We inspect high-voltage cable tunnels for grid operators and build our own field equipment. Walking patrols are slow and put people in bad air, so we want a wheeled inspection robot that patrols alone and returns to its dock.

1. We need 60 a year. Aim for 15,000 dollars each, with no more than 15,000 dollars of tooling in all.
2. It passes doorways 650 mm wide and brackets 1,200 mm above the floor, and turns round within a 1,500 mm square. It is craned down shafts, so it weighs 80 kg at most.
3. It patrols at 1 m/s. It climbs, descends and stands on 15 degree ramps, even when power fails. Any one wheel may meet floor 10 mm out of level with the rest.
4. It runs five hours between charges at a mean load of 150 W.
5. Our docks charge 48 V batteries through two sprung contacts, 306 and 338 mm above the floor, which reach 80 mm out. It may park 50 mm off to either side.
6. It takes close-up and heat images of cable joints in any direction, from 50 degrees below level to 80 above. It re-aims between any two points within 8 seconds. Allow for a later camera 1 kg heavier.
7. It reports methane, oxygen, carbon monoxide and hydrogen sulphide.
8. Tunnel air is -20 to 60 °C, dusty, with dripping water. Air at the docks stays under 40 °C.
9. People share the walkway. If it touches someone ahead or behind, it must stop before anything rigid reaches them. It may slow to 0.2 m/s near people.
10. One person can stop it by hand, and free a dead robot to tow it on the level.
11. One person changes the battery on site with hand tools, with the robot on its wheels.

# The design

## What the tunnel asks of the machine

I size everything at the 80 kg limit. On 15 degrees the robot pulls back with 80 × 9.81 × sin 15° = 203 N. On 250 mm tyres that is 203 / 2 × 0.125 = 12.7 N m a wheel. There are no springs, so I allow 2 g for shocks.

| Choice | Taken | Set aside, and why |
|---|---|---|
| Rear support | two castors on a rocking beam | one castor: half-stance beside the mast, measured to the swivel axes, falls from 209 to 127 mm |
| Wheel drive | upright motor on right-angle gearbox | straight units: no room |
| Pan leads | slip ring, endless turn | cable loop with one turn: up to 360° / 30 = 12 s to re-aim |
| Battery access | drawer from the side | from above: mast, deck and electronics must come off |
| Large covers | printed or vacuum-formed | injection moulds: a set for so many large covers would use up the tooling sum |

## Four wheels that all stay down

Two driven wheels steer by their speed difference. The robot spins about the middle of their axle, and its farthest corner, on the rear bumper, sweeps a radius of √(257² + 585²) = 639 mm.

The castors hang on an 8 mm aluminium beam that rocks on a 10 mm pin. The side plates stop it at 2.4 degrees each way; beyond that the full width resists tipping. With both castors turned inward their contacts are 284 mm apart, so the beam still takes up 284 × sin 2.4° = 12 mm.

## Two drives between the tyres

From the back of a bearing housing to the centre line there are 145 mm, which is the length of the motor alone. Straight motors would meet with no room for gearboxes, so each motor stands upright.

A 200 W servo motor gives 0.64 N m × 30 × 0.9 = 17 N m at the wheel, against 12.7. Its 0.5 N m brake holds 0.5 × 30 = 15 N m. At 550 degrees a second the wheel runs 1.2 m/s and the motor 2,750 rpm. The gearbox is rated at 40 N m; peak torque is 35. A steel axle in two 6204 bearings carries the wheel, so the gearbox takes torque only.

## Eyes at 885 mm

The head is estimated at 10.3 kg; a heavier camera adds 1 kg. At 2 g that is 222 N, 501 mm above the column's lower weld: 111 N m. A 60 × 3 tube has a section modulus of 7,290 mm³, so it sees 15 MPa. A closed box beam under the deck takes this moment to both side plates.

## Re-aiming within eight seconds

Both axes turn at 30 degrees a second. With endless pan the longest swing is 180 degrees, or 6 s.

Each axis has a NEMA 17 stepper, a 2:1 belt and a 50:1 worm. At standstill that gives about 0.4 × 100 × 0.3 = 12 N m; I rate it at 5, since steppers lose torque with speed. On a 15 degree side slope the extra camera asks 9.81 × sin 15° × 0.156 = 0.4 N m of the pan axis, and the neck seal about as much again. The worm's lead angle is atan(1/18) = 3.2 degrees, so friction should hold the head without a brake.

A hollow shaft joins the two camera pods. The housing is stepped at its front and top so that the shade's bridge can swing to 60 degrees down.

## Battery and dock

Five hours at 150 W takes 750 Wh; the 48 V, 20 Ah pack holds 960. It slides in from the right, 17 mm behind the tyre, onto a floating plug. Four M5 screws from below hold it, with 11.2 × 2 × 9.81 / 4 = 55 N each at 2 g.

Two nickel-plated copper strips lie flush in the front panel at the dock's heights. Their straight part reaches 68 mm to each side. The bumper stands 40 mm ahead of them, so the dock's 80 mm reach suffices.

In the cold, the dock first feeds 80 W heater mats. The pack loses about 1.2 W/K, or 30 W when held at 5 °C in air of -20 °C.

## Drips, dust and people

A fan blows filtered air into the hull, behind louvres that shed drips. Gaskets close the doors and panels. The gas module sits in its own vented room in the rear box.

Scanner and ultrasonic sensors bring the speed down to 0.2 m/s within a metre of an obstacle. Hollow safety edges front and rear then give 25 mm of travel. Downhill at 0.2 g the robot needs 3 mm to switch, about 4 mm of delay and 0.2² / (2 × 1.96) = 10 mm to brake: 17 mm.

The stop button cuts the head drives at once and the wheel drives after the braking ramp. A T-handle at the rear opens both brakes through Bowden cables. The towing eye is a 6 mm plate under the fork that holds the castor beam's pin; a tug as hard as the robot's own weight puts 80 × 9.81 / 4 = 196 N on each of its four M4 screws. It ends 40 mm behind the safety edge's face, which gives 25 mm, and lies 15 mm under the bumper, so that a 10 mm hook goes in.

## Pieces and how they are made

| Family | Material | Process |
|---|---|---|
| Side plates, end frames, deck, towing eye | 6061-T6 | laser, tapped or drilled |
| Floor pan, hood, panels, battery strap | 5052-H32 | laser; folded where needed |
| Cross beam, battery rails | 6063-T6 | sawn and drilled |
| Axles; wheel hubs; lifting bosses | 42CrMo4; stainless 303; 6061-T6 | turned |
| Fenders, collar, neck, rear box | PA12 | powder-printed, painted |
| Tower covers | ABS | vacuum-formed as one, then parted |
| Head housing | A356 | sand-cast, milled |
| Worms; worm wheels | 42CrMo4; phosphor bronze | thread-cut; teeth ball-milled |
| Dome guard | stainless 304 | bent wire |

Printing needs no tools and allows wells, ribs and sensor seats in one piece. Forming asks for a tapered tower with drafted notches. Casting asks for 1 degree of draft and 2 mm of stock on the milled pads.

Motors, gearboxes, castors, tyres, bearings, seals, cameras, scanner, battery and drivers are bought.

## Leads

Power, data and video climb the column, pass the spindle's 14 mm bore and reach an 18-way slip ring. The pods' leads make a slack loop under the tilt shaft and enter it by a countersunk window. Leads to the fenders and rear box part at keyed couplers in the hood.

## Building and servicing

1. Weld and coat the frame, then fit castors, bumpers, towing eye and wheel drives.
2. Fit the power deck and computer tray, then deck and hood.
3. Bolt on column, scanner and neck, then the bench-built head.
4. Close tower, rear box and end panels; add battery, fenders and wheels.

A hatch in the back of the head reaches its plugs and worms. To change the battery, the right-hand fenders, one door and four screws under the floor come off.

## Check against the brief

| Need | Verdict |
|---|---|
| 15,000 dollars; tooling 15,000 | not costed; printed covers, one forming mould, a sand-cast housing and bought drives are meant to serve it; parts and tooling must be quoted for 60 a year before release |
| 650 mm doorway | to be tested: about 570 mm with both castors swung outward, but 620 mm with the side edges it still needs; it must steer through with 15 mm a side, and any touch stops it |
| 1,200 mm height | met as modelled: about 1,020 mm at the worst tilt; to be checked again with the longer mast |
| 1,500 mm square | met: 1,280 mm circle; 2 × √(310² + 585²) = 1,324 mm at most with the side edges |
| 80 kg | to be tested: 60 kg was budgeted, the pieces add up to about 69, and the missing edges and longer mast come on top; four M8 bosses, welded into the deck rails, take the crane's eye bolts; they rise flush with the hood, so that ordinary eye bolts grip by their full 13 mm, where threads in the rails alone, under 7 mm of hood and deck, would leave 6 mm; the lamps reach 262 mm to each side, past the eye bolts at 175, so a spreader that keeps the slings off the head must be worked out |
| 1 m/s | met: 1.2 m/s |
| 15 degree ramp | torque and brakes met; tipping not shown: the centre of gravity must be worked out and checked against the 0.2 g stop downhill; grip to be tested, with a restriction below |
| 10 mm uneven floor | met: 12 mm |
| Five hours at 150 W | met on rated capacity; not shown in the cold, since the mats heat only at the dock: what the pack still gives after five hours at -20 °C must be worked out, then tested |
| Dock | met: heights match, 68 mm to each side |
| Camera angles and time | range and time met: -60 to +90 degrees, 6 s; view missed in part: at 50 degrees down with the head turned about 10 to 75 degrees from straight ahead, the collar or the laser scanner blocks one camera, near 90 and 160 degrees an antenna crosses one, and the robot must turn; a longer column and neck must lift the head, by an amount to be worked out within the 1,200 - 1,020 = 180 mm left, together with tipping on ramps |
| 1 kg heavier camera | met for torque: in tilt 9.81 × 0.09 = 0.9 of 5 N m, even at the pod's front; met for the mast's static strength: 180 mm more height raises the tube's stress to 222 × 681 / 7,290 = 21 MPa at most, against a yield of about 105 MPa beside a weld in 6061-T6; the weld's fatigue is still to be worked out |
| Four gases | met by the bought module |
| -20 to 60 °C, dust, drips | not shown: in 60 °C air the hull runs hotter still, and its rise must be worked out against the ratings of pack, computer, drivers and motors; then all to be tested |
| Soft stop | missed for feet: the edge's underside is 140 mm up, and a toe below it can meet a tyre first, so a second safety edge must hang low at each end, but at least 195 × tan 15° = 52 mm up, since it stands 195 mm beyond the wheels' contact at the foot of a ramp; its hangers are to be worked out, since the castors swing to within 12 mm of the rear edge's back and the towing eye must stay free; whether a toe can still slip under is to be tested; for legs to be tested, 17 of 25 mm, but only from 0.2 m/s: the scanner and sonars that slow it aren't listed as safety-rated, so a safe speed limit, also for someone who steps in close, must be worked out |
| Hand stop, towing | stop met; towing to be tested: the brakes latch open, and the frame has a towing eye at the rear, behind the safety edge's travel; how hard the gearboxes drag is still to be measured |
| Battery change | met, though the screws under the floor are awkward; the right side edge must clear the drawer or come off with the fenders |

Weak spots I accept:

- The pack takes no charge above 55 °C, so docks must stay in air under 45 °C.
- Ball-milled worm wheels are slow to make; a matching plunge hob would be cheaper.
- The wiper's thin leaf needs its edges brushed by hand.

One stays open until you agree to it: ramps over 10 degrees must be taken with the driven wheels on the low side, where the weight is, so the robot backs up them.

One I don't accept: the sides have no safety edge, and the tail swings out in a turn. Both sides need edges that stand proud of the swung-out castors, about 570 + 2 × 25 = 620 mm wide in all, and turns slow enough to stop within their travel.

The model that follows doesn't yet have the extra safety edges or the longer mast. We can't release the robot to you until it has both and every point left open above is settled.

design.py (build123d, millimetres) builds the pieces and their assembly, and ends with product, the parts list, where each made piece names the folder of its shop programs. Its other words: bodies: what moves as one, the first standing still; joins: how the copies of a body hold; joints: a tree, each at 0 in the pose drawn; stops: copies that meet at the end of a range; couples: gears, screws, belts and cables; rolls: how it runs on the floor; cables: drawn only; order: each copy with the way it comes from, and how far; show: about six seconds of the product at work; along: threaded on before the wire is fixed; yearly: how many are made in a year; spec: the ratings, loads, sizes and flows of such a product; drives: what moves each axis; tools: tool points with their payload. Part 1 of 6:

FILE: design.py
"""Wheeled tunnel inspection robot: two driven wheels, two castors, a laser scanner and a pan-tilt head with two camera pods."""

import math
from functools import cache

from build123d import *



# Fasteners and fits
PITCH = {3: 0.5, 4: 0.7, 5: 0.8, 6: 1, 8: 1.25}
CLEAR = {3: 3.4, 4: 4.5, 5: 5.5, 6: 6.6, 8: 9}
CLINCH_HOLE = {4: 5.4, 5: 6.4, 6: 8.7}
STANDOFF_HOLE = 4.2
SUNK_HEAD = 2.24  # ISO 10642 head, in diameters
SEAM, TRIM = 0.5, 0.1  # between covers; at the trimmed edges of formed ones
SLIP, TIGHT, GLUE = 0.04, 0.01, 0.2  # on the diameter: slip fit, bearing journal, bonded seat
DOWEL_HOLE, DOWEL_SLIP = 3.98, 4.1  # for ISO 2338, 4 m6: tight and loose
LIMITER, LIMITER_HOLE, LIMITER_HEAD, LIMITER_RIM = {4: 7, 5: 8}, {4: 6.9, 5: 7.9}, {4: 9, 5: 11}, 1  # headed steel sleeves in the plastic covers, which the screws clamp
GASKET_RING, GASKET_RING_HOLE = 6, 5.9  # steel rings in the flat gaskets, which set the squeeze
EDGE = 0.5  # lead-in on turned pieces and milled seats
EDGE_BREAK = 0.3  # on the cut edges of pieces too long for the tumbler; it stands in their programs alone
GASKET_T, FOAM_T, GASKET_W = 2, 3, 8  # closed-cell gaskets: fitted, free, and the width of a land
WALL = 3  # plastic covers
KEY = 6  # DIN 6885, 6 x 6
KEY_IN_SHAFT, KEY_IN_HUB = 3.5, 2.8

# Shell
HULL_W, HULL_L, HULL_BOTTOM, HULL_TOP, HULL_R = 392, 700, 158, 378, 10
HOOD_T, BEZEL_T = 2, 3
HOOD_OPENING, DAM = (230, 430, -20), (8, 6)  # width, length and middle, under the tower; the strip that keeps drips out of it
PANEL_W, PANEL_H, PANEL_R, PANEL_T, PANEL_Z = 378, 202, 28, 3, 265
SCREW_EDGE, SCREW_PITCH_X, SCREW_PITCH_Z = 6, 95, 58
PANEL_SCREWS = [(k * SCREW_PITCH_X, PANEL_Z + s * (PANEL_H / 2 - SCREW_EDGE)) for s in (-1, 1) for k in (-1.5, -0.5, 0.5, 1.5)]
PANEL_SCREWS += [(s * (PANEL_W / 2 - SCREW_EDGE), PANEL_Z + k * SCREW_PITCH_Z) for s in (-1, 1) for k in (-1, 0, 1)]
PANEL_SLOTS, PANEL_SLOT = [(k * SCREW_PITCH_X, PANEL_Z - PANEL_H / 2 + SCREW_EDGE) for k in (-1, 0, 1)], (12, 4)
SONARS, DOCK_CAMERA = [(-150, 227), (150, 227)], (0, 248)
BOSS_D, BOSS_TOP, BOSS_H, BOSS_BLEND, SONAR_D, DOCK_LENS_D, SENSOR_FACE_T, SENSOR_BARREL, SENSOR_L = 48, 34, 8, 9, 27, 21, 3, 18, 40
GRIPS, GRIP_R, GRIP_DEPTH = [(-124, 315), (124, 315)], 16, 12
SLOT_L, SLOT_W, CHARGE_Z, SLOT_PITCH, STRIP_RIM, STRIP_T = 158, 22, 322, 32, 1.5, 3
BLOCK_L, BLOCK_W, BLOCK_T, BLOCK_STUD, STRIP_STUD = 196, 60, 5.8, 88, 50  # insulator behind the panel
STUD_L, BLOCK_SLEEVE = 20, 6  # the brass sleeves are longer than the insulator is thick, so that the nuts clamp metal alone
RING_LUG, LUG_BARREL = (8, 0.8), (4.5, 7, 16)  # ring: diameter and thickness; barrel: diameter, from and to
WASHER, SPRING_WASHER = (9, 4.3, 0.8), (1, 1.2)  # ISO 7089 M4; DIN 6796 M4: thickness and fitted height, 1.3 when free
FAN, FAN_T, FAN_HOLES, FAN_Z, COWL_DEPTH = 80, 25, 71.5, 290, 12  # in the rear panel, behind the whole travel of the safety edge
FILTER_MAT, LOUVRES = (58, 58, 4), (5, 7, 11)  # louvres: count, gap and pitch
HALF_L, SHELL_L = HULL_L / 2, HULL_L - 2 * BEZEL_T

# Fenders: sections are (x, z), the side outline is (y, z)
FENDER_X, FLARE_X, FLARE_TOP, FLARE_FULL, FENDER_R = 244, 258, 290, 185, 7
FENDER_SEAM, FENDER_LOW, FENDER_CORNER = -20, 305, 40
FENDER_CREST = [(-HALF_L, 322), (-305, 357), (-235, 357), (-130, 343), (-60, FENDER_LOW)]
ARCH_R = 136
FRONT_FENDER_SCREWS, REAR_FENDER_SCREWS = [(-262, 328), (-310, 235), (-45, 280)], [(30, 280), (295, 190), (295, 275)]
WELL_D, SKIRT_HOLE = 12, 10
DROP_X, DROP_Z, DROP_W, DROP_H, PANE_T, PANE_SUNK, DROP_SILL = 220, 291, 39, 45, 2, 2, 4
DROP_SENSOR, DROP_AT, DROP_TILT, DROP_SCREW = (20, 25, 40), (-319, 311), 50, 15  # width, depth, height; (y, z); looking down
DROP_LEAD, ANTENNA_LEAD = (-265, 280), (150, 250)  # sealed couplers in the hood's skirts
COUPLER_L, COUPLER_SOCKET = (10, 14), 6  # outside and inside; depth of each socket
ANTENNA_X, ANTENNA_Y, ANTENNA_D, ANTENNA_FOOT, ANTENNA_PLUG, ANTENNA_TIP = 220, 150, 20, 440, 22, 672
ANTENNA_SEAT, ANTENNA_RIBS = 8, (44, 110)  # thickness under the socket; spacing and depth of its two ribs

# Tower: each facet by three of its corners on the right-hand side
TOWER_W, TOWER_FRONT, TOWER_CORNER, TOWER_FLANK, TOWER_BACK = 161, -325, -272, 170, 235
FACET_W, BACK_W, SHOULDER_W, SHOULDER_Z, SHOULDER_FRONT, SHOULDER_BACK = 81, 100, 112, 560, -122, 140
COLLAR_Z, NECK_Z, NOSE_Y, NOSE_W, BROW, CHIN = 533, 643, -265, 101, (-228, 618), (-232, 570)
THROAT, THROAT_TOP, TOWER_R, TOWER_SEAM = (83, -198, 492), -184, 6, 20
COLLAR_TOP, TOWER_BEVEL = NECK_Z - SEAM, 100
SLOPE_FACETS = [
    ((0, TOWER_FRONT, HULL_TOP), (FACET_W, TOWER_FRONT, HULL_TOP), (0, SHOULDER_FRONT, SHOULDER_Z)),
    ((FACET_W, TOWER_FRONT, HULL_TOP), (TOWER_W, TOWER_CORNER, HULL_TOP), (FACET_W, SHOULDER_FRONT, SHOULDER_Z)),
    ((TOWER_W, TOWER_CORNER, HULL_TOP), (TOWER_W, TOWER_FLANK, HULL_TOP), (SHOULDER_W, 0, SHOULDER_Z)),
    ((TOWER_W, TOWER_FLANK, HULL_TOP), (BACK_W, TOWER_BACK, HULL_TOP), (SHOULDER_W, TOWER_BEVEL, SHOULDER_Z)),
    ((0, TOWER_BACK, HULL_TOP), (BACK_W, TOWER_BACK, HULL_TOP), (0, SHOULDER_BACK, SHOULDER_Z))]
COLLAR_FACETS = [
    ((0, NOSE_Y, COLLAR_Z), (NOSE_W, NOSE_Y, COLLAR_Z), (0, NOSE_Y, NECK_Z)),
    ((0, NOSE_Y, BROW[1]), (NOSE_W, NOSE_Y, BROW[1]), (0, BROW[0], NECK_Z)),
    ((0, NOSE_Y, CHIN[1]), (NOSE_W, NOSE_Y, CHIN[1]), (0, CHIN[0], COLLAR_Z)),
    ((NOSE_W + 2, NOSE_Y, COLLAR_Z), (SHOULDER_W, -200, COLLAR_Z), (SHOULDER_W, -200, NECK_Z)),
    ((NOSE_W + 2, NOSE_Y, 590), (90, NOSE_Y, CHIN[1]), (SHOULDER_W, -150, COLLAR_Z)),
    ((SHOULDER_W, -200, COLLAR_Z), (SHOULDER_W, 0, COLLAR_Z), (SHOULDER_W, 0, NECK_Z)),
    ((SHOULDER_W, TOWER_BEVEL, COLLAR_Z), (SHOULDER_W + BACK_W - TOWER_W, TOWER_BEVEL + TOWER_BACK - TOWER_FLANK, COLLAR_Z), (SHOULDER_W, TOWER_BEVEL, NECK_Z)),
    ((0, SHOULDER_BACK, COLLAR_Z), (BACK_W, SHOULDER_BACK, COLLAR_Z), (0, SHOULDER_BACK, NECK_Z))]
THROAT_FACETS = [
    ((0, *THROAT[1:]), THROAT, (0, THROAT_TOP, COLLAR_Z)),
    (THROAT, (110, -168, THROAT[2]), (THROAT[0], THROAT_TOP, COLLAR_Z)),
    ((108, -168, THROAT[2]), (108, 0, THROAT[2]), (108, 0, COLLAR_Z)),
    ((0, -60, THROAT[2]), (108, -60, THROAT[2]), (0, -60, COLLAR_Z))]
FRONT_TOWER_SCREWS = [(s * x, y) for s in (-1, 1) for x, y in ((146, -266), (152, -15))]
BACK_TOWER_SCREWS = [(s * x, y) for s in (-1, 1) for x, y in ((152, 55), (80, 222))]
NOTCH_R, NOTCH_DRAFT, NOTCH_EDGE, RECESS_DRAFT = 7, 5, 4, 62
GLOSS_FOOT, GLOSS_L, GLOSS_W, GLOSS_T, TAPE_T = 32, 130, (54, 98), 2, 1  # up the slope; width at foot and top
THROAT_RECESS = (100, 114, 40, 1)  # carries on the gloss panel's recess: width at foot and top, length and depth
THROAT_LAND = 1  # the throat's foot ends square on the slope, in place of a feather edge
EYES, EYE_D, EYE_RING, EYE_L = [(-87, 594), (87, 594)], 19, 27, 16
BAR_W, BAR_H, BAR_Z, BAR_PROUD, BAR_SUNK, BAR_SCREW = 96, 32, 608, 5, 14, 30
BAR_FLUTES = (13, 6.5, 5, 0.6)  # of its lens: count, pitch, radius and depth
SPEAKER_X, SPEAKER_D, SPEAKER_L, MASK_L, MASK_W = 47, 38, 10, 140, 43
DOME_D, DOME_Y, DOME_SUNK, DOME_STEM = 42, -216, 14, 12
GUARD_W, GUARD_H, GUARD_Y, GUARD_D, GUARD_R, GUARD_SPLAY, GUARD_SUNK = 86, 33, -204, 4, 9, 9, 8

# Neck and scanner
NECK_TOP, NECK_OPENING, NECK_RIM = 725, 116, 6
V_RING, V_RING_BODY = (120, 6.5, 8), (5, 5.5)  # V-ring V-120L: its seat, the reach of its lip and its fitted height, 10.5 when free; width and height of its body
DRIVER_HOLE, BLANKING_HEAD = 16, (20, 1.5)  # in the scanner shelf, under the head's screws
NECK_PLAN = [(56, -106), (108, 45), (108, 70), (70, 125)]
SCANNER_LEAD, SCANNER_SUPPLY, NECK_LEADS = (0, -140), (-6, -140), [(-14, -74), (14, -74)]
NECK_SCREWS = [(s * x, y) for s in (-1, 1) for x, y in ((32, -72), (62, 80))]
GUIDE_L, GUIDE_H, GUIDE_W, GUIDE_T, GUIDE_Z = 138, 67, 5, 2, 685
GUIDE_BRIDGES, LED_STRIP = (3, 44), (8, 2)  # width and pitch of the webs across the light's slot; width and thickness of the strip behind it
PILOT_AT, PILOT_LENS, PILOT_BODY = (76, 0), (20, 3.5), (12, 15)
SCANNER_Y, SCANNER_D, SCANNER_BASE, SCANNER_WINDOW, SCANNER_CAP, SCANNER_PIN = -165, 114, 14, 63, 15, 38
SHELF_T, SHELF_R, SCANNER_RING = 5, 50, 88  # scanner shelf, and the bore of the O-ring under the scanner
SHELF_PLAN = [(SHELF_R, SCANNER_Y), (53, -100), (92, TOWER_SEAM), (90, 76), (63, 116)]
COLLAR_LIP = (4, 7)  # width and depth of the collar's edge round the shelf

# Rear box
BOX_W, BOX_FRONT, BOX_BACK, BOX_H, BOX_WELL = 378, 255, 345, 50, 10
BOX_Y = (BOX_FRONT + BOX_BACK) / 2
SOCKETS, SOCKET_THREAD = [(-168, 403), (168, 403)], 16
BOX_SCREWS = [(s * 133, BOX_Y + k * 28) for s in (-1, 1) for k in (-1, 1)]
GAS_X, GAS_Y, GAS_ROOM, GAS_SIZE, GAS_SCREWS, STOP_X, SWITCH_X, BUTTON_THREAD = -78, 312, 76, (60, 50, 28), 40, 0, 55, 22
GAS_LEAD = (GAS_X + 20, 272)  # in front of the gas module, where its angled plug has the whole height of the box
STOP_RIBS, BUTTON_KEY = (44, 12), (3.2, 13)  # spacing and depth; width and reach of the notch of IEC 60947-5-1
SOCKET_LEADS, STOP_LEAD, SWITCH_LEAD = [(s * 140, BOX_Y) for s in (-1, 1)], (STOP_X + 26, 274), (SWITCH_X + 22, 274)  # sealed couplers in the hood
BOX_LEADS = [*SOCKET_LEADS, GAS_LEAD, STOP_LEAD, SWITCH_LEAD]

# Brake release: it is fast in the deck, and its handle stands free over the rear box
RELEASE_AT, RELEASE_L, RELEASE_FLANGE, RELEASE_TUBE = (108, BOX_Y), 50, (22, 4), (12, BOX_H + 6)
RELEASE_ROD, RELEASE_THREAD, JAM_NUT = (8, BOX_H + 22), 15, 3  # rod: diameter, and its shoulder above the hood
HANDLE, HANDLE_HUB, BOWDEN_R = (80, 16), (14, 20), 40  # grip: length and diameter; hub: diameter, and height to the grip's middle; least radius of the cables

# Frame
PLATE_T, PAN_T, BEND_R, DECK_T = 5, 3, 3, 5
FRAME_X, FRAME_R = HULL_W / 2 - HOOD_T - GASKET_T, HULL_R - HOOD_T - GASKET_T
INNER_X, INNER_Y = FRAME_X - PLATE_T, HALF_L - PANEL_T - GASKET_T - PLATE_T
DECK_TOP = HULL_TOP - HOOD_T
FRAME_TOP = DECK_TOP - DECK_T
FLOOR_Z, FLOOR_FRONT, FLOOR_BACK, REAR_LEDGE, PLATE_LIP = 90, -255, 122, 170, 4
FLOOR_TOP, LEDGE_TOP, REAR_TOP = FLOOR_Z + PAN_T, HULL_BOTTOM + PAN_T, REAR_LEDGE + PAN_T
TIP_NOTCH = (6, 1.5)  # in the rear ledge, under its weld: room for the tips of the lowest panel screws
SIDE_WINDOWS = [(-292, -85, 185, 312), (60, 112, 262, 340), (132, 278, 190, 340)]  # y, y, z, z
FRAME_OPENING = (336, 180, 20)  # width, height and corner of the end frames
RAIL_W, RAIL_H, DECK_W = 24, 12, 372
RAIL_X, DECK_SCREW_Y, LIFTING_Y = INNER_X - RAIL_W / 2, (100, 300), 210
DECK_SCREWS = [(i * RAIL_X, k * y) for i in (-1, 1) for k in (-1, 1) for y in DECK_SCREW_Y]
LIFTING_POINTS = [(i * RAIL_X, k * LIFTING_Y) for i in (-1, 1) for k in (1, -1)]  # for eye bolts DIN 580 M8, in the order of the deck rails
LIFTING_BOSS, LIFTING_SEAL = (14, 20, 4), (19, 2.5)  # boss: diameter, and its collar's diameter and thickness; seal: diameter and thickness
LIFTING_PLUG, LIFTING_PLUG_HEAD = (8, 20), (16, 1.5)  # blanking screw: diameter and length of its thread, and of its head
CROSS_BEAM, ANVIL_HOLE = (100, 30, 3), 16  # box tube under the column: width, height and wall
DECK_WINDOWS = [(276, -322, -62), (296, 64, 210), (188, 234, 325)]  # width, y, y

# Underside
BUMPER_L, BUMPER_H, BUMPER_RAIL = 514, 18, 25
BUMPER_EDGE, EDGE_TRAVEL, EDGE_WALL = 40, 25, 2.5  # the safety edge is hollow: it switches after 3, and gives 25 in all
BUMPER_SCREW_X, BUMPER_SCREW_Y, BUMPER_THREAD, BUMPER_LEAD_X = (-150, 0, 150), 331, 12, -60
TAG_X, TAG_FRONT, TAG_W, TAG_L, TAG_Z, TAG_H, TAG_T, TAG_SCREW = 107, -318, 73, 50, 107, 30, 2, 13
TAG_Y = TAG_FRONT + TAG_L / 2 + 3
READER_X, READER, EXHAUST_FILTER, FLOOR_SENSOR_Y = -115, (80, 50, 15), (136, 40, 9), -138
READER_SCREWS = [(-TAG_X + s * TAG_SCREW, FLOOR_SENSOR_Y) for s in (-1, 1)]
FILTER_SCREWS = [(s * 58, FLOOR_SENSOR_Y) for s in (-1, 1)]
LEAD_HOLE, BUSH_HOLE = 6, 12
AIR_SLOTS, EXHAUST_MAT = (4, 94, 4, 8), (100, 34, 6)  # over the exhaust filter: count, length, width, pitch
READER_LEAD = (READER_X - 25, FLOOR_SENSOR_Y)
BUSHES = [(BUMPER_LEAD_X, -BUMPER_SCREW_Y, LEDGE_TOP), (BUMPER_LEAD_X, BUMPER_SCREW_Y, REAR_TOP), (*READER_LEAD, FLOOR_TOP)]

# Castors: plate with four M8 on 80 x 60
CASTOR_X, CASTOR_Y, CASTOR_D, CASTOR_W, CASTOR_TRAIL, CASTOR_TURN = 182, 235, 125, 38, 40, (10, -36)
CASTOR_PLATE, CASTOR_HOLES, BEAM_T = (80, 102, 4), (60, 80), 8
CASTOR_TOP = HULL_BOTTOM - BEAM_T
CASTOR_SCREWS = [(s * (CASTOR_X + i * CASTOR_HOLES[0] / 2), CASTOR_Y + k * CASTOR_HOLES[1] / 2) for i in (-1, 1) for s in (-1, 1) for k in (-1, 1)]

# The castor beam rocks about y, so that both driven wheels stay down on an uneven floor; the side plates stop it
ROCKER_FORK, ROCKER_BLOCK, ROCKER_PIN = (60, 120, 45, 8), (44, 101, 20), 10  # fork: a slice of channel, with its wall
ROCKER_BUSH, ROCKER_COLLAR = (12, 12), (18, 1)  # diameter and length of the bush, and of its collar
ROCKER_Z = CASTOR_TOP - ROCKER_BLOCK[2] / 2
ROCKER_SWING = math.degrees(math.atan((REAR_LEDGE - PLATE_LIP - HULL_BOTTOM) / FRAME_X))
FORK_SCREWS, ROCKER_SCREWS = ([(i * x, k * y) for i in (-1, 1) for k in (-1, 1)] for x, y in ((20, 40), (14, 30)))
TOWING_EYE = (6, 20, 22)  # thickness, hole, and the hole's distance from the rear end
TOWING_SCREWS = [(i * 20, k * (ROCKER_FORK[1] - ROCKER_FORK[3]) / 2) for i in (-1, 1) for k in (-1, 1)]  # in the ends of the fork's walls

# Wheel drive. Along its axis, 0 is the side plate's outer face; profiles are (diameter, place)
WIDTH, TYRE_D, TYRE_W, RIM_D, TREADS, AXLE_Y = 520, 250, 57, 170, 56, -195
AXLE_Z, TYRE_AT = TYRE_D / 2, WIDTH / 2 - TYRE_W / 2 - FRAME_X
DRIVE_PCD, DRIVE_SPIGOT, DRIVE_SHAFT, DRIVE_FRAME, DRIVE_RATIO = 70, 50, 14, 60, 30  # 60 mm servo flange
HOUSING_D, HOUSING_FLATS, HOUSING_BACK, NOSE_D, NOSE_END = 84, 62, -47, 56, 40
WHEEL_BEARING, WHEEL_BEARING_AT, WHEEL_SEAL = (20, 47, 14), (-6, 16), (30, 47, 7)  # 6204
WHEEL_CLIP, WHEEL_CLIP_GROOVE = 1.75, (49.5, 1.85)  # DIN 472, 47
AXLE_HEAD, AXLE_BACK, AXLE_SOCKET, AXLE_KEYWAY, AXLE_THREAD, AXLE_END = 28, -42, 30, (5, 9.3, 21), 16, 67
AXLE_WASHER = (30, 17, 3)  # ISO 7089 M16; it spans the hub's bore and keyway
HUB_AT = WHEEL_BEARING_AT[1] + WHEEL_BEARING[2]
HUB_D, HUB_BACK, HUB_FACE, HUB_PILOT, WHEEL_PCD, HUB_KEY = 88, 44, 54, 44, 70, (18, 41)  # key: length and middle
RIM_T, RIM_WALL, RIM_BACK, RIM_LIP, RIM_HOLES = 6, 4, 13, 176, (6, 24, 118)
GEARBOX_L, GEARBOX_NECK, MOTOR_L, MOTOR_FLANGE = 113, 50, 145, 8
GEARBOX_AT = HOUSING_BACK - GEARBOX_L + DRIVE_FRAME / 2
BRAKE_LEVER, BRAKE_LEVER_AT = (10, 52, 4), (100, 125)  # width, reach from the motor's axis and thickness; heights of the lever and of the cable's stop
O_RING, O_GROOVE = 2, (1.55, 2.6)  # cord; depth and width of its groove

# Battery and electronics. The pack is a drawer that slides in from the right onto its plug
BATTERY, BATTERY_Y, PACK_KEY, PACK_PLAY = (364, 160, 135), 27, 16, 1  # key: the chamfer along its upper front edge
PACK_RAIL, PACK_RAIL_L, PACK_PLUG, PLUG_NOSE, PLUG_SCREW = (20, 3), 360, (120, 28, 20), (66, 18, 8), 50  # rail: leg and wall of the angle
PAD, PAD_Y, PAD_GAP = (20, 100, 6), 66, 4  # two foam strips on the door, squeezed from 6 to 4
PACK_SCREWS, PACK_HOLE, PACK_THREAD, PACK_SEAL = [(i * 150, k * 72) for k in (-1, 1) for i in (-1, 1)], 7, 11, (10, 1)  # four M5 draw the pack down onto its rails
PACK_RAIL_Y = BATTERY[1] / 2 + PACK_PLAY / 2 + PACK_RAIL[1]
PACK_GUIDE, PACK_GUIDE_Y = (15, 5, 12), (-15, 90)  # two wear strips under the strap keep the sliding pack off the screw heads: width, thickness and lead-in
PACK_FOOT, DOOR_X = FLOOR_TOP + PACK_RAIL[1], FRAME_X + GASKET_T
PACK_X, PACK_Z = DOOR_X - PAD_GAP - BATTERY[0] / 2, PACK_FOOT + BATTERY[2] / 2
DOOR, DOOR_T, DOOR_R = (BATTERY[1] + 32, BATTERY[2] + 2 * (PACK_PLAY + GASKET_W)), 3, 4
DOOR_SCREWS = [(i * (DOOR[0] / 2 - 7), k * 58) for i in (-1, 1) for k in (-1, 0, 1)]
STRAP_T, STRAP_W, STRAP_Y, STRAP_FOOT = 3, 286, (-63, 130), 24  # y: the middle of each leg
STRAP_TOP = PACK_FOOT + BATTERY[2] + PACK_PLAY + PACK_GUIDE[1] + STRAP_T
STRAP_SCREWS = [(s * 110, y + k * (STRAP_FOOT - 8), z) for y, k, z in zip(STRAP_Y, (-1, 1), (FLOOR_TOP, REAR_TOP)) for s in (-1, 1)]
POWER_BOARD, POWER_BOARD_Y, BOARD_T, BOARD_EDGE, POWER_STANDOFF = (110, 100), -2, 1.6, 5, 10
POWER_BOARD_HOLES = [(i * (POWER_BOARD[0] / 2 - BOARD_EDGE), k * (POWER_BOARD[1] / 2 - BOARD_EDGE)) for i in (-1, 1) for k in (-1, 1)]
POWER_PLUGS = {  # middle of each socket on the board
    **{name: (12 * k, -43) for k, name in enumerate(("Left front sonar", "Left drop sensor", "Floor reader", "Fan", "Tag reader", "Right drop sensor", "Right front sonar"), -3)},
    **{name: (-48, 12 * k) for k, name in enumerate(("Battery", "Left range sensor", "Left status light", "Left driver", "Left rear sonar"), -2)},
    **{name: (48, 12 * k) for k, name in enumerate(("Light bar", "Right range sensor", "Right status light", "Right driver", "Right rear sonar"), -2)},
    "Gas sensor": (-37, 43), "Computer": (-23, 43), "Supply": (-9, 43), "Head drives": (3, 43), "Radio": (13, 43), "Head": (25, 43), "Safety relay": (39, 43), "Scanner": (48, 35)}
# Bought units that are screwed on from below: size, places (x, y), spacing of the two screws along y
STRAP_UNITS = {"Servo driver": ((62, 106, 32), [(-100, -11), (100, -11)], 80), "Contactor": ((44, 56, 58), [(-118, 90)], 44), "Fuse holder": ((26, 60, 28), [(-77, 90)], 44),
               "Charge module": ((30, 60, 24), [(-43, 90)], 44), "Converter": ((74, 64, 32), [(17, 90)], 44), "Safety relay": ((70, 60, 24), [(98, 90)], 44)}
ELECTRONICS_TRAY, ELECTRONICS_Y, MOUNT = (310, 144, 3), 235, (20, 15)
TRAY_UNITS = {"Computer": ((170, 130, 55), [(-42, ELECTRONICS_Y)], 100), "Radio": ((64, 130, 30), [(95, ELECTRONICS_Y)], 100)}
LEDGE_UNITS = {"Edge relay": ((44, 60, 24), [(-110, -295)], 44)}
UNITS = {**STRAP_UNITS, **TRAY_UNITS, **LEDGE_UNITS}
TRAY_WINDOWS = [(-115, 30), (55, 125)]  # x, x
MOUNTS = [(s * 143, ELECTRONICS_Y + k * 60) for s in (-1, 1) for k in (-1, 1)]
ELECTRONICS_Z = REAR_TOP + MOUNT[1]

# Column: four M6 on a 100 circle and a 30 cable hole at both ends
COLUMN_D, COLUMN_WALL, FLANGE_D, FLANGE_T, COLUMN_PCD, CABLE_HOLE, COLUMN_TOP = 60, 3, 120, 8, 100, 30, 674
COLUMN_L = COLUMN_TOP - DECK_TOP - 2 * FLANGE_T
COLUMN_DOWEL = (COLUMN_PCD / 2, 0)  # keeps the pan axis's zero when the head is taken off

# Head, measured with pan and tilt at rest
PAN_ANGLE, TILT_ANGLE, TILT_RANGE, STOP_MARGIN = -50, 14, (-60, 90), 3
HEAD_W, HEAD_L, HEAD_R, HEAD_Z, BASE_T, HEAD_TOP, DRAFT = 150, 140, 6, 733, 14, 934, 1
HEAD_EAVE, HEAD_STEP, TILT_Y, TILT_Z = 856, (-14, 898), 22, 885
BASE_TOP = HEAD_Z + BASE_T
HEAD_WALL, HEAD_SIDE, HEAD_CORNER = 6, 8, 12  # front and back wall, side wall, filled corner
HEAD_SCREWS = [(i * 68, k * 63) for i in (-1, 1) for k in (-1, 1)]
VENT_AT, VENT_SEAT = (6, 833), 73
TRIM_STRIP, TRIM_STRIP_Z = (128, 13, 1), 909.5  # polished, on the upright face of the step
HATCH, HATCH_Z, HATCH_RIM, HATCH_T = (114, 108, 11), 814, 11, 3  # service opening in the back: width, height and corner
HATCH_SCREWS = [(i * (HATCH[0] / 2 + 6), k * 44) for i in (-1, 1) for k in (-1, 0, 1)]
SLEEVE_SEAT, SLEEVE_PILOT, SLEEVE_D, SLEEVE_T, SLEEVE_PCD, SLEEVE_NOSE, SLEEVE_END = 71, 54, 70, 7, 62, 52, 96

# Pan bearing, heights above the floor
PAN_BEARING, PAN_BEARING_Z, PAN_SEAL = (40, 62, 12), (697, 724), (45, 58, 7)  # 6908
SPINDLE_D, SPINDLE_FLANGE, SPINDLE_PILOT, SPINDLE_BORE, SPINDLE_NOSE, SPINDLE_TOP = 114, 10, 4, 14, 24, 789
PAN_HUB_D, PAN_HUB_Z, PAN_HUB_FLANGE, PAN_HUB_PCD, PAN_HUB_RING = 74, 686, (96, 8), 85, 68
PAN_BEARING_TOP = PAN_BEARING_Z[1] + PAN_BEARING[2]
RING_D, RING_L, RING_Z, RING_EAR, RING_BOBBIN = 22, 36, 827, (5, 16), (8, 10)  # slip ring capsule, its top and its ear; a rubber bobbin takes it round

# Worm drive of both head axes: module 1, one start, 50 teeth, behind a GT2 belt of 20 to 40 teeth
MODULE, TEETH, WORM_D, WORM_L, PRESSURE, BACKLASH = 1, 50, 18, 26, 20, 0.06
CENTRES, LEAD = (TEETH * MODULE + WORM_D) / 2, math.pi * MODULE
WHEEL_FACE, WHEEL_BORE, WHEEL_HUB, WHEEL_HUB_L, WHEEL_KEY = 10, 30, 44, 25, (20, 15)  # key: length, and middle from the teeth
LOCK_NUT = (45, 9)  # KMK6, M30 x 1.5
WORM_BEARING, WORM_SHANK, WORM_END = (8, 22, 7), 12, 57  # 608
WORM_SHIM = (16, 0.5)  # DIN 988: bore and thickness; it is picked to leave the worm 0.02 of end play at most
CARRIER, LUG_T, CARRIER_FLOOR, CARRIER_SCREW, CAP_SCREW, CAP = (40, 68, 38), 12, 7, 15.5, 15, (32, 3)
CAP_HOLE = 4.3
STEPPER, STEPPER_L, STEPPER_HOLES, STEPPER_SPIGOT, STEPPER_SHAFT, MOTOR_PLATE_T = 42, 48, 31, 22, 5, 4  # NEMA 17
STEPPER_PLUG = 5 - STEPPER_L
PULLEY_TEETH, BELT_PITCH, BELT_W, BELT_SPAN, PULLEY_AT = (20, 40), 2, 6, 46.6, 42  # belt of 154
PAN_WORM_Z, TILT_WORM_X = BASE_TOP + CARRIER[2] / 2, -35
TILT_PAD, TILT_CARRIER_SCREW, TILT_SCREW_SEAT = (-12, 828, 852), -11, 72.5  # front, foot and top of the pad in the left wall; its screws: height from the worm, and their seat
TUB_W, TUB_RIM = 24, 2  # the tilt carrier holds the worm's grease: inside width, and rim above the worm's axis
ENCODER_RING, ENCODER_AT, READ_HEAD, READ_SCREW, READ_HOLES = (48, 5), (14, 24), (10, 16, 29), 4.5, 18  # rings: from the teeth of the pan and the tilt wheel; holes: from the head's face
HEAD_BOARD, HEAD_BOARD_AT, BRACKET_Y, BRACKET_T, HEAD_STANDOFF = (68, 78), (-22, 789), 44, 2, 6
HEAD_BOARD_HOLES = [(i * 30, k * 31) for i in (-1, 1) for k in (-1, 1)]
HEAD_PLUGS = {"Pan encoder": (-19, 34), "Tilt encoder": (-6, 34), "Slip ring": (13, 34), "Right pod": (-19, 26), "Wiper": (-5, 26), "Left pod": (9, 26), "Pan motor": (-22, 17), "Tilt motor": (2, 17)}
BRACKET_SCREWS, BRACKET_SHELF = [(-50, 32), (-30, 32)], (-1, 46, 10)  # shelf: from x to x, and its front edge
VIDEO_COUPLER, VIDEO_COUPLER_AT = (28, 22, 12), (30, 27)

# Tilt shaft, along x from the head's middle
TILT_BEARING, TILT_BEARING_X, TILT_SEAL = (25, 42, 9), 77, (25, 35, 7)  # 6905
TILT_BORE, TILT_COLLAR, TILT_WINDOW, TILT_KEY = 14, 36, (52, 12), (12, 104)  # window: place and diameter; key: length and middle
TILT_WINDOW_SINK = 4  # the window is countersunk, since the leads swing over its rim
POD_FLANGE_D, POD_FLANGE_T, POD_PILOT, POD_PCD, STOP_R, STOP_PIN, STOP_SLOT = 72, 12, 36, 58, 21, (4, 10, 6.5), (5, 4)  # pin: diameter, length and depth in the sleeve

# Pods, from the tilt axis
POD_X, POD_W, POD_H, POD_L, POD_R, POD_WALL = 156, 94, 108, 180, 8, 4
POD_CAP_T, POD_CAP_R, POD_SPIGOT, POD_POCKET, POD_SCREW_Y = 6, 4, 14, 72, 76
POD_INNER, POD_TUBE_L = POD_X - POD_W / 2, POD_L - 2 * (POD_CAP_T + GASKET_T)
CAMERA_WINDOW, THERMAL_WINDOW, WINDOW_LEDGE, FRONT_CAP_T = (50, 5), (40, 3), 2.5, 9
WINDOW_BED, WINDOW_BEAD = 2, 2  # foam under each pane and sealant round it keep its heat from the cap
HEATER_W, HEATER_T, HEATER_TAIL = 3, 0.3, (6, 2)  # a foil ring on the back of each pane; its tail: width, and reach behind the cap
CAMERA_SHELF, CAMERA_BRACKET, CAMERA_SCREW = -30, (72, 32, 20), 20  # bracket: length, top, reach past the middle
THERMAL_BODY, ZOOM_BODY = (44, 52, 44), (48, 80, 44)
TERMINAL, TERMINAL_X, TERMINAL_Y = (36, 16, 10), -18, 56  # under each pod's roof, next to the rear cap
WIPER_AT, WIPER_PARK, WIPER_SWEEP, WIPER_SHAFT, WIPER_SCREW = (19, -41), 166, 100, 5, 11
WIPER_HUB, WIPER_ARM, WIPER_LIFT, WIPER_BLADE = (13, 8), (20, 7, 4), 4, (21, 73)  # arm: reach, width and height; blade: from and to
LEAF_T, LEAF_RUN, LEAF_DROP, LEAF_SCREWS, LEAF_FREE = 0.3, (7, 22, 42, 51), 2.5, (10, 16.5), 7  # its ends and bends from the shaft; bent 7 degrees further, it presses with 1.5 N
LAMP_X, LAMP_D, LAMP_L, LAMP_FRONT, LAMP_STEM_Y, LAMP_FLAT = 240, 42, 72, -82, -28, 19
LED_D, LED_L, STEM_D, STEM_THREAD, STEM_BORE = 36, 24, 18, 10, 5
SHIELD_T, SHIELD_HALF, SHIELD_RISE, SHIELD_R = 2, 52, 17, 170
SHIELD_FRONT, SHIELD_BACK, SHIELD_CORNERS, BRIDGE = -112, 103, (40, 15), (-45, 70)
POST_L, POST_STUD, BONDED_SEAL = 15, 10, (7, 1)
SHIELD_CROWN = POD_H / 2 + BONDED_SEAL[1] + POST_L
SHIELD_Z = SHIELD_CROWN - (SHIELD_HALF + 2) * math.tan(math.radians(SHIELD_RISE)) + (SHIELD_R + SHIELD_T / 2) * (1 / math.cos(math.radians(SHIELD_RISE)) - 1)


# ---------------------------------------------------------------- sketches and features that many pieces share

UP, DOWN, RIGHT, LEFT, BACK, FRONT = (0, 0, 1), (0, 0, -1), (1, 0, 0), (-1, 0, 0), (0, 1, 0), (0, -1, 0)
ON_BASE, BELOW = (Align.CENTER, Align.CENTER, Align.MIN), (Align.CENTER, Align.CENTER, Align.MAX)


def facing(point, way=UP, x=None):
    """A place whose z points along way."""
    return Plane(point, x_dir=x or (BACK if abs(way[0]) > 0.9 else RIGHT), z_dir=way).location


def at_height(points, z, way=UP):
    return [facing((x, y, z), way) for x, y in points]


def bolt_circle(pcd, count=4, start=45):
    return [(pcd / 2 * math.cos(a), pcd / 2 * math.sin(a)) for k in range(count) for a in [math.radians(start + k * 360 / count)]]


def square(side):
    return [(i * side / 2, k * side / 2) for i in (-1, 1) for k in (-1, 1)]


def both_sides(half):
    return [*half, *[(-x, y) for x, y in reversed(half)]]


def outline(points, radii=0):
    """A polygon with rounded corners: one radius for all, or one for each."""
    with BuildSketch() as shape:
        Polygon(*points, align=None)
        for point, radius in zip(points, radii if isinstance(radii, (list, tuple)) else [radii] * len(points)):
            if radius:
                fillet(shape.vertices().sort_by_distance((*point, 0))[0], radius)
    face = shape.sketch.face()
    return face if face.normal_at().Z > 0 else -face


def strip(points, t, radii):
    """The section of a bent sheet, about its middle line, with these inside radii."""
    line = [Vector(*p) for p in points]
    ways = [(b - a).normalized() for a, b in zip(line, line[1:])]
    across = [Vector(-w.Y, w.X) for w in ways]
    mitres = [across[0], *[(a + b) / (1 + a.dot(b)) for a, b in zip(across, across[1:])], across[-1]]
    turns = [a.cross(b).Z for a, b in zip(ways, ways[1:])]
    radii = radii if isinstance(radii, list) else [radii] * len(turns)
    corners, rounds = [], []
    for side in (1, -1):
        corners += [tuple(p + m * side * t / 2)[:2] for p, m in zip(line, mitres)][::side]
        rounds += [0, *[r if turn * side > 0 else r + t for r, turn in zip(radii, turns)], 0][::side]
    return outline(corners, rounds)


def half_section(outside, inside=0, edge=EDGE):
    """Half the section of a turned piece, with its outer corners chamfered. Both sides are (diameter, z) with z rising; inside may be one bore."""
    inside = inside if isinstance(inside, list) else [(inside, outside[0][1]), (inside, outside[-1][1])]
    ring = [Vector(d / 2, z) for d, z in [*outside, *reversed(inside)]]
    points = []
    for a, b, c in zip([ring[-1], *ring], ring, [*ring[1:], ring[0]]):
        come, go = b - a, c - b
        size = min(edge, 0.4 * come.length, 0.4 * go.length)
        is_corner = b.X > 0 and size > 0.15 and come.normalized().cross(go.normalized()).Z > 0.99
        points += [b - come.normalized() * size, b + go.normalized() * size] if is_corner else [b]
    return Plane.XZ * outline([(p.X, p.Y) for p in points])


def steps(start, *lengths):
    """A stepped profile from start, through (diameter, end) pairs."""
    points = []
    for d, end in lengths:
        points += [(d, start), (d, end)]
        start = end
    return points


def holes(places, d, depth):
    """Holes that go in against the z of each place."""
    with Locations(*places):
        Cylinder(d / 2, depth, align=BELOW, mode=Mode.SUBTRACT)


def blind_taps(places, d, depth):
    """Threads of this depth, drilled three pitches deeper."""
    holes(places, d, depth)
    holes(places, d - PITCH[d], depth + 3 * PITCH[d])


def countersinks(places, d):
    with Locations(*places):
        Cone(CLEAR[d] / 2, SUNK_HEAD * d / 2, (SUNK_HEAD * d - CLEAR[d]) / 2, align=BELOW, mode=Mode.SUBTRACT)


def lead_ins(places, d, size=EDGE):
    """Chamfers at the mouths of bores."""
    with Locations(*places):
        Cone(d / 2, d / 2 + size, size, align=BELOW, mode=Mode.SUBTRACT)


def bosses(places, d, length):
    with Locations(*places):
        Cylinder(d / 2, length, align=BELOW)


def cut_circles(points, d):
    with Locations(*points):
        Circle(d / 2, mode=Mode.SUBTRACT)


def cut_window(x0, x1, y0, y1, radius):
    with Locations(((x0 + x1) / 2, (y0 + y1) / 2)):
        RectangleRounded(x1 - x0, y1 - y0, radius, mode=Mode.SUBTRACT)


def key_seat(d, length, z):
    """The slot for a key, on the +x side of a shaft along z."""
    with BuildSketch(Plane((d / 2 - KEY_IN_SHAFT, 0, z), x_dir=UP, z_dir=RIGHT)) as slot:
        SlotOverall(length, KEY)
    extrude(slot.sketch, KEY, mode=Mode.SUBTRACT)


def keyway(reach, z0, z1, width=KEY):
    """The groove for a key, on the +x side of a bore along z."""
    with Locations((reach / 2, 0, z0)):
        Box(reach, width, z1 - z0, align=ON_BASE, mode=Mode.SUBTRACT)


def o_groove(d, z):
    """The steps of a groove for an O-ring round a pilot of diameter d, about z."""
    return (d - SLIP, z - O_GROOVE[1] / 2), (d - 2 * O_GROOVE[0], z + O_GROOVE[1] / 2)


def faceted(facets, z0, z1, inset):
    """A convex block between two heights, bounded by these facets and their mirror images, with soft edges."""
    corners = [Vector(p) for facet in facets for p in facet]
    middle = Vector(0, sum(p.Y for p in corners) / len(corners), (z0 + z1) / 2)
    with BuildPart() as block:
        with Locations((0, 0, (z0 + z1) / 2)):
            Box(HULL_L, 2 * HULL_L, z1 - z0 - 2 * inset)
        for facet in facets:
            for side in (1, -1) if facet[0][0] else (1,):
                a, b, c = (Vector(side * x, y, z) for x, y, z in facet)
                out = (b - a).cross(c - a).normalized()
                out *= math.copysign(1, out.dot(a - middle))
                split(bisect_by=Plane(a - out * inset, z_dir=out), keep=Keep.BOTTOM)
        fillet(block.edges(), TOWER_R - inset)
    return block.part


# ---------------------------------------------------------------- shell and end panels

def door_place(side):
    """On the inner face of a battery door, with z outward and y up."""
    return facing((side * DOOR_X, BATTERY_Y, PACK_Z), (side, 0, 0), (0, side, 0))


def door_room(more):
    """The door's outline in (y, z), and so much round it."""
    with BuildSketch() as room:
        with Locations((BATTERY_Y, PACK_Z)):
            RectangleRounded(DOOR[0] + 2 * more, DOOR[1] + 2 * more, DOOR_R + more)
    return room.sketch


def make_hood():
    """Its skirts are notched round the battery doors, and stand higher behind them, where the castor beam rocks."""
    x, z = HULL_W / 2 - HOOD_T / 2, HULL_TOP - HOOD_T / 2
    with BuildPart() as hood:
        extrude(Plane.XZ * strip([(-x, HULL_BOTTOM + SEAM), (-x, z), (x, z), (x, HULL_BOTTOM + SEAM)], HOOD_T, HULL_R - HOOD_T), SHELL_L / 2, both=True)
        with BuildSketch(Plane.XY.offset(HULL_TOP)):
            with Locations((0, HOOD_OPENING[2])):
                RectangleRounded(*HOOD_OPENING[:2], 20)
        extrude(amount=-HOOD_T, mode=Mode.SUBTRACT)
        with BuildSketch(Plane.YZ):
            add(door_room(1))
            with Locations((BATTERY_Y, REAR_LEDGE - PLATE_LIP + 1)):
                Rectangle(HULL_L, HULL_BOTTOM, align=(Align.MIN, Align.MAX))
        extrude(amount=HULL_W, both=True, mode=Mode.SUBTRACT)
        holes(at_height(FRONT_TOWER_SCREWS + BACK_TOWER_SCREWS + BOX_SCREWS, HULL_TOP), CLEAR[4], HOOD_T)
        holes(at_height(LIFTING_POINTS, HULL_TOP), LIFTING_BOSS[0] + 1, HOOD_T)
        holes(at_height([*BOX_LEADS, RELEASE_AT], HULL_TOP), SOCKET_THREAD + SEAM, HOOD_T)
        holes([facing((HULL_W / 2, y, z), RIGHT) for y, z in FRONT_FENDER_SCREWS + REAR_FENDER_SCREWS], SKIRT_HOLE, HULL_W)
        holes([facing((HULL_W / 2, y, z), RIGHT) for y, z in (DROP_LEAD, ANTENNA_LEAD)], SOCKET_THREAD + SEAM, HULL_W)
    return hood.part


def pack_section(play=0):
    """The battery's section in (y, z). One edge is chamfered, so that it enters the frame one way round only."""
    y, z, key = BATTERY[1] / 2 + play, BATTERY[2] / 2 + play, PACK_KEY + play / 2
    return outline([(-y, -z), (y, -z), (y, z), (key - y, z), (-y, z - key)], 3 + play)


def make_side_gasket():
    """Drawn in (y, z). It lies on the side plate, under the battery door and under the edge of the hood's skirt."""
    with BuildPart() as gasket:
        with BuildSketch():
            add(door_room(GASKET_W))
            with Locations((0, HULL_BOTTOM)):
                Rectangle(HULL_L, HULL_BOTTOM, align=(Align.CENTER, Align.MAX), mode=Mode.SUBTRACT)
                Rectangle(INNER_Y, GASKET_W, align=(Align.MAX, Align.MIN))
            with Locations((0, REAR_LEDGE - PLATE_LIP + 1)):
                Rectangle(INNER_Y, GASKET_W, align=(Align.MIN, Align.MIN))
            add(door_room(0))
            with Locations((BATTERY_Y, PACK_Z)):
                add(pack_section(PACK_PLAY), mode=Mode.SUBTRACT)
                cut_circles(DOOR_SCREWS, GASKET_RING_HOLE)
        extrude(amount=FOAM_T)
    return gasket.part


def door_blank():
    with BuildSketch() as blank:
        RectangleRounded(*DOOR, DOOR_R)
        cut_circles(DOOR_SCREWS, CLEAR[4])
    return blank.sketch


def make_battery_door():
    with BuildPart() as door:
        extrude(door_blank(), DOOR_T)
    return door.part


def make_plug_door():  # carries the battery's plug, on the left
    with BuildPart() as door:
        extrude(door_blank(), DOOR_T)
        holes(at_height([(s * PLUG_SCREW, 0) for s in (-1, 1)], DOOR_T), CLEAR[4], DOOR_T)
    return door.part


def make_bezel():
    """The end wall of the shell, in which a panel lies flush."""
    with BuildPart() as bezel:
        with BuildSketch():
            add(outline(both_sides([(HULL_W / 2, HULL_BOTTOM), (HULL_W / 2, HULL_TOP)]), [0, HULL_R, HULL_R, 0]))
            with Locations((0, PANEL_Z)):
                RectangleRounded(PANEL_W + 2 * SEAM, PANEL_H + 2 * SEAM, PANEL_R + SEAM, mode=Mode.SUBTRACT)
        extrude(amount=BEZEL_T)
    return bezel.part


def panel_blank():
    with BuildSketch() as blank:
        with Locations((0, PANEL_Z)):
            RectangleRounded(PANEL_W, PANEL_H, PANEL_R)
        cut_circles(PANEL_SCREWS, CLEAR[4])
        with Locations(*PANEL_SLOTS):
            SlotOverall(*PANEL_SLOT, mode=Mode.SUBTRACT)
    return blank.sketch


def half_moon(radius, above=0):
    with BuildSketch() as moon:
        Circle(radius)
        split(bisect_by=Plane.XZ.offset(-above))
        fillet(moon.vertices().group_by(Axis.Y)[-1], 2)
    return moon.sketch


def make_front_panel():
    with BuildPart() as panel:
        with BuildSketch():
            add(panel_blank())
            cut_circles([*SONARS, DOCK_CAMERA], SENSOR_BARREL + SEAM)
            cut_circles([(s * BLOCK_STUD, CHARGE_Z) for s in (-1, 1)], 4)
            with Locations(*[(0, CHARGE_Z + s * SLOT_PITCH / 2) for s in (-1, 1)]):
                SlotOverall(SLOT_L + SEAM, SLOT_W + SEAM, mode=Mode.SUBTRACT)
            with Locations(*GRIPS):
                add(half_moon(GRIP_R), mode=Mode.SUBTRACT)
        extrude(amount=PANEL_T)
    return panel.part


def make_rear_panel():
    with BuildPart() as panel:
        with BuildSketch():
            add(panel_blank())
            cut_circles(SONARS, SENSOR_BARREL + SEAM)
            cut_circles([(x, FAN_Z + z) for x, z in square(FAN_HOLES)], CLEAR[4])
            with Locations((0, FAN_Z)):
                with GridLocations(0, 8, 1, 7):
                    SlotOverall(FILTER_MAT[0] - 4, 4, mode=Mode.SUBTRACT)
        extrude(amount=PANEL_T)
    return panel.part


def make_panel_gasket():
    """A steel ring in each hole takes the screw's force and sets the squeeze."""
    with BuildPart() as gasket:
        with BuildSketch():
            with Locations((0, PANEL_Z)):
                RectangleRounded(PANEL_W, PANEL_H, PANEL_R)
                RectangleRounded(*FRAME_OPENING, mode=Mode.SUBTRACT)
            cut_circles(PANEL_SCREWS, GASKET_RING_HOLE)
        extrude(amount=FOAM_T)
    return gasket.part


def boss_profile(face_d):
    """Outside and inside of the raised ring round a sensor."""
    return [(BOSS_D, 0), (BOSS_D, EDGE), (BOSS_TOP, BOSS_H)], steps(0, (SENSOR_BARREL + GLUE, BOSS_H - SENSOR_FACE_T), (face_d + GLUE, BOSS_H))


def boss_section(face_d):
    """Its hollow flank blends into the panel."""
    (foot, rim, top), inside = ([(d / 2, z) for d, z in side] for side in boss_profile(face_d))
    with BuildSketch(Plane.XZ) as half:
        with BuildLine():
            Polyline(top, *reversed(inside), foot, rim)
            RadiusArc(rim, top, BOSS_BLEND)
        make_face()
    return half.sketch


def make_sonar_boss():
    with BuildPart() as boss:
        revolve(boss_section(SONAR_D), Axis.Z)
    return boss.part


def make_camera_boss():
    with BuildPart() as boss:
        revolve(boss_section(DOCK_LENS_D), Axis.Z)
    return boss.part

def make_grip_cup():
    """Closes a finger grip of the front panel from behind, with a dished floor that runs out to the round edge."""
    dish = (GRIP_R**2 + GRIP_DEPTH**2) / (2 * GRIP_DEPTH)
    with BuildPart() as cup:
        extrude(half_moon(GRIP_R + 7, 7), -2)
        for more, mode in ((2, Mode.ADD), (0, Mode.SUBTRACT)):
            with BuildPart(mode=mode):
                extrude(half_moon(GRIP_R + 2 + more, more), -GRIP_R)
                with Locations((0, 0, dish - GRIP_DEPTH)):
                    Sphere(dish + more, rotation=(0, -90, 0), mode=Mode.INTERSECT)
    return cup.part


def make_charging_block():
    """Holds the two strips flush in the panel's slots and insulates them from it."""
    rows = [(0, s * SLOT_PITCH / 2) for s in (-1, 1)]
    with BuildPart() as block:
        with BuildSketch():
            RectangleRounded(BLOCK_L, BLOCK_W, 8)
            cut_circles([(s * BLOCK_STUD, 0) for s in (-1, 1)], LIMITER_HOLE[4])
        extrude(amount=-BLOCK_T)
        with BuildSketch():
            with Locations(*rows):
                SlotOverall(SLOT_L, SLOT_W)
                SlotOverall(SLOT_L - 2 * STRIP_RIM, SLOT_W - 2 * STRIP_RIM, mode=Mode.SUBTRACT)
        extrude(amount=PANEL_T)
        holes(at_height([(s * STRIP_STUD, y) for s in (-1, 1) for _, y in rows], 0), LIMITER_HOLE[4], BLOCK_T)
    return block.part


def make_charging_strip():
    with BuildPart() as bar:
        with BuildSketch():
            SlotOverall(SLOT_L - 2 * STRIP_RIM - SEAM, SLOT_W - 2 * STRIP_RIM - SEAM)
            cut_circles([(s * STRIP_STUD, 0) for s in (-1, 1)], 4)
        extrude(amount=STRIP_T)
    return bar.part


def make_fan_cowl():
    """Louvres that shed drips, over a filter mat. The fan blows inward, so that the hull stands under a little pressure."""
    (side, _, mat), (count, gap, pitch) = FILTER_MAT, LOUVRES
    fall = COWL_DEPTH - mat
    with BuildPart() as cowl:
        with BuildSketch():
            RectangleRounded(FAN + 6, FAN + 6, 6)
            cut_circles(square(FAN_HOLES), CLEAR[4])
        extrude(amount=WALL)
        with BuildSketch():
            RectangleRounded(side + 4, side + 2 * fall, 2)
        extrude(amount=COWL_DEPTH)
        Box(*FILTER_MAT, align=ON_BASE, mode=Mode.SUBTRACT)
        with BuildSketch(Plane.YZ):
            with GridLocations(pitch, 0, count, 1):
                Polygon((-gap / 2, mat), (gap / 2, mat), (gap / 2 - fall, COWL_DEPTH), (-gap / 2 - fall, COWL_DEPTH), align=None)
        extrude(amount=side / 2 - 2, both=True, mode=Mode.SUBTRACT)
    return cowl.part


# ---------------------------------------------------------------- fenders, built for the right-hand side

def fender_body(side, corner, inset):
    """The body inside this side outline, flared toward the foot, with its outer corner cut off at the end where y = corner."""
    x0, top, foot, way = HULL_W / 2 - inset, HULL_TOP, HULL_BOTTOM + SEAM - inset, math.copysign(1, corner)
    with BuildPart() as body:
        with BuildSketch(Plane.XZ):
            with BuildLine():
                Polyline((FENDER_X - inset, FLARE_TOP), (FENDER_X - inset, top), (x0, top), (x0, foot), (FLARE_X - inset, foot), (FLARE_X - inset, FLARE_FULL))
                Spline((FLARE_X - inset, FLARE_FULL), (FENDER_X - inset, FLARE_TOP), tangents=[(0, 1), (0, 1)])
            make_face()
        extrude(amount=HULL_L, both=True)
        extrude(Plane.YZ * side, WIDTH, mode=Mode.INTERSECT)
        edges = body.edges().filter_by_position(Axis.X, FENDER_X - inset - 0.1, WIDTH).filter_by_position(Axis.Z, foot + 1, top)
        fillet([e for e in edges if abs(e.center().Y - FENDER_SEAM) > WALL + 1 and abs(e.tangent_at(0.5).Y) * (e.center().Z < FLARE_TOP + 1 and e.length > 200) < 0.9], FENDER_R - inset)
        cut = [(FENDER_X - 2 - inset, corner - way * inset), (FLARE_X + 1 - inset, corner - way * (inset + FENDER_CORNER)), (WIDTH, corner + way), (FENDER_X - 2 - inset, corner + way)]
        extrude(outline(cut), HULL_TOP, mode=Mode.SUBTRACT)
    return body.part


def fender_wells(screws, outer):
    """A tube from the outside down to a floor on the hood for each screw, and a relief over the battery door."""
    floors = [facing((HULL_W / 2, y, z), LEFT) for y, z in screws]
    with BuildPart() as wells:
        bosses(floors, WELL_D + 2 * WALL, WIDTH / 4)
        add(outer, mode=Mode.INTERSECT)
    add(wells.part)
    holes(floors, LIMITER_HOLE[5], WALL)
    holes([place * Pos(0, 0, -WALL) for place in floors], WELL_D, WIDTH / 4)
    extrude(Plane.YZ * door_room(1), DOOR_X + DOOR_T + WALL, mode=Mode.SUBTRACT)


def crest(points, radii, inset):
    """A fender's side outline, set in by its wall; it stays open at the foot."""
    with BuildSketch() as side:
        add(outline([(points[0][0], 0), *points, (points[-1][0], 0)], [0, *radii, 0]))
        if inset:
            offset(amount=-inset, kind=Kind.INTERSECTION)
    return side.sketch


def drop_sensor_place(side=1):
    return Pos(side * DROP_X, *DROP_AT) * Rot(DROP_TILT, 0, 0)


@cache
def make_front_fender_right():
    points, radii = [*FENDER_CREST, (FENDER_SEAM - SEAM / 2, FENDER_LOW)], [FENDER_R, 30, 300, 120, 80, 0]
    outer, room = (fender_body(crest(points, radii, inset), -HALF_L, inset) for inset in (0, WALL))
    axle = facing((WIDTH, AXLE_Y, AXLE_Z), RIGHT)
    with BuildPart() as liner:
        bosses([axle], 2 * (ARCH_R + WALL), WIDTH)
        with Locations(facing((DROP_X, -HALF_L, DROP_Z), FRONT)):  # backs the window's seat
            Box(2 * DROP_W, DROP_H + 4 * WALL, PANE_SUNK + PANE_T + 2, align=BELOW)
    with BuildPart() as fender:
        add(outer)
        add(room - liner.part, mode=Mode.SUBTRACT)
        holes([axle], 2 * ARCH_R, WIDTH)
        fender_wells(FRONT_FENDER_SCREWS, outer)
        with BuildSketch(Plane.XZ.offset(HALF_L)):  # the drop sensor's window lies sunk on a ledge, over a sloping sill
            with Locations((DROP_X, DROP_Z)):
                RectangleRounded(DROP_W + SEAM, DROP_H + SEAM, 3)
        extrude(amount=-PANE_SUNK - PANE_T, mode=Mode.SUBTRACT)
        with BuildSketch(Plane((DROP_X, -HALF_L, DROP_Z - (DROP_H + SEAM) / 2), BACK, RIGHT)):
            Polygon((0, -DROP_SILL), (PANE_SUNK, 0), (PANE_SUNK, DROP_SILL), (0, DROP_SILL), align=None)
        extrude(amount=(DROP_W + SEAM) / 2, both=True, mode=Mode.SUBTRACT)
        with BuildSketch(Plane.XZ.offset(HALF_L)):
            with Locations((DROP_X, DROP_Z)):
                RectangleRounded(DROP_W - 5, DROP_H - 5, 2)
        extrude(amount=-3 * WALL, mode=Mode.SUBTRACT)
        pads = [drop_sensor_place() * facing((DROP_SENSOR[0] / 2, 0, s * DROP_SCREW), LEFT) for s in (-1, 1)]
        bosses(pads, 10, FENDER_X - DROP_X - DROP_SENSOR[0] / 2 - 1)
        holes(pads, 4, 6)
    return fender.part


@cache
def make_rear_fender_right():
    points, radii = [(FENDER_SEAM + SEAM / 2, FENDER_LOW), (HALF_L - 70, FENDER_LOW), (HALF_L, FENDER_LOW - 30)], [0, 90, 12]
    outer, room = (fender_body(crest(points, radii, inset), HALF_L, inset) for inset in (0, WALL))
    with BuildPart() as bracing:  # takes a knock on the antenna to the hood
        with Locations((ANTENNA_X, ANTENNA_Y, FENDER_LOW)):
            Box(HULL_W, ANTENNA_RIBS[0], ANTENNA_SEAT, align=BELOW)
            with GridLocations(0, ANTENNA_RIBS[0], 1, 2):
                Box(HULL_W, WALL, ANTENNA_RIBS[1], align=BELOW)
        add(outer, mode=Mode.INTERSECT)
    with BuildPart() as fender:
        add(outer)
        add(room, mode=Mode.SUBTRACT)
        add(bracing.part)
        fender_wells(REAR_FENDER_SCREWS, outer)
        holes([facing((ANTENNA_X, ANTENNA_Y, FENDER_LOW))], SOCKET_THREAD + SEAM, ANTENNA_SEAT)  # N bulkhead socket
    return fender.part


def make_front_fender_left():
    with BuildPart() as fender:
        add(mirror(make_front_fender_right(), Plane.YZ, mode=Mode.PRIVATE))
    return fender.part


def make_rear_fender_left():
    with BuildPart() as fender:
        add(mirror(make_rear_fender_right(), Plane.YZ, mode=Mode.PRIVATE))
    return fender.part


def make_drop_sensor_window():
    with BuildPart() as pane:
        with BuildSketch():
            RectangleRounded(DROP_W, DROP_H, 3)
        extrude(amount=PANE_T)
    return pane.part


# ---------------------------------------------------------------- tower, neck and rear box

SLOPE = Plane((0, TOWER_FRONT, HULL_TOP), RIGHT, (0, HULL_TOP - SHOULDER_Z, SHOULDER_FRONT - TOWER_FRONT))
CHIN_FACE = Plane((0, (NOSE_Y + CHIN[0]) / 2, (CHIN[1] + COLLAR_Z) / 2), RIGHT, (0, COLLAR_Z - CHIN[1], NOSE_Y - CHIN[0]))
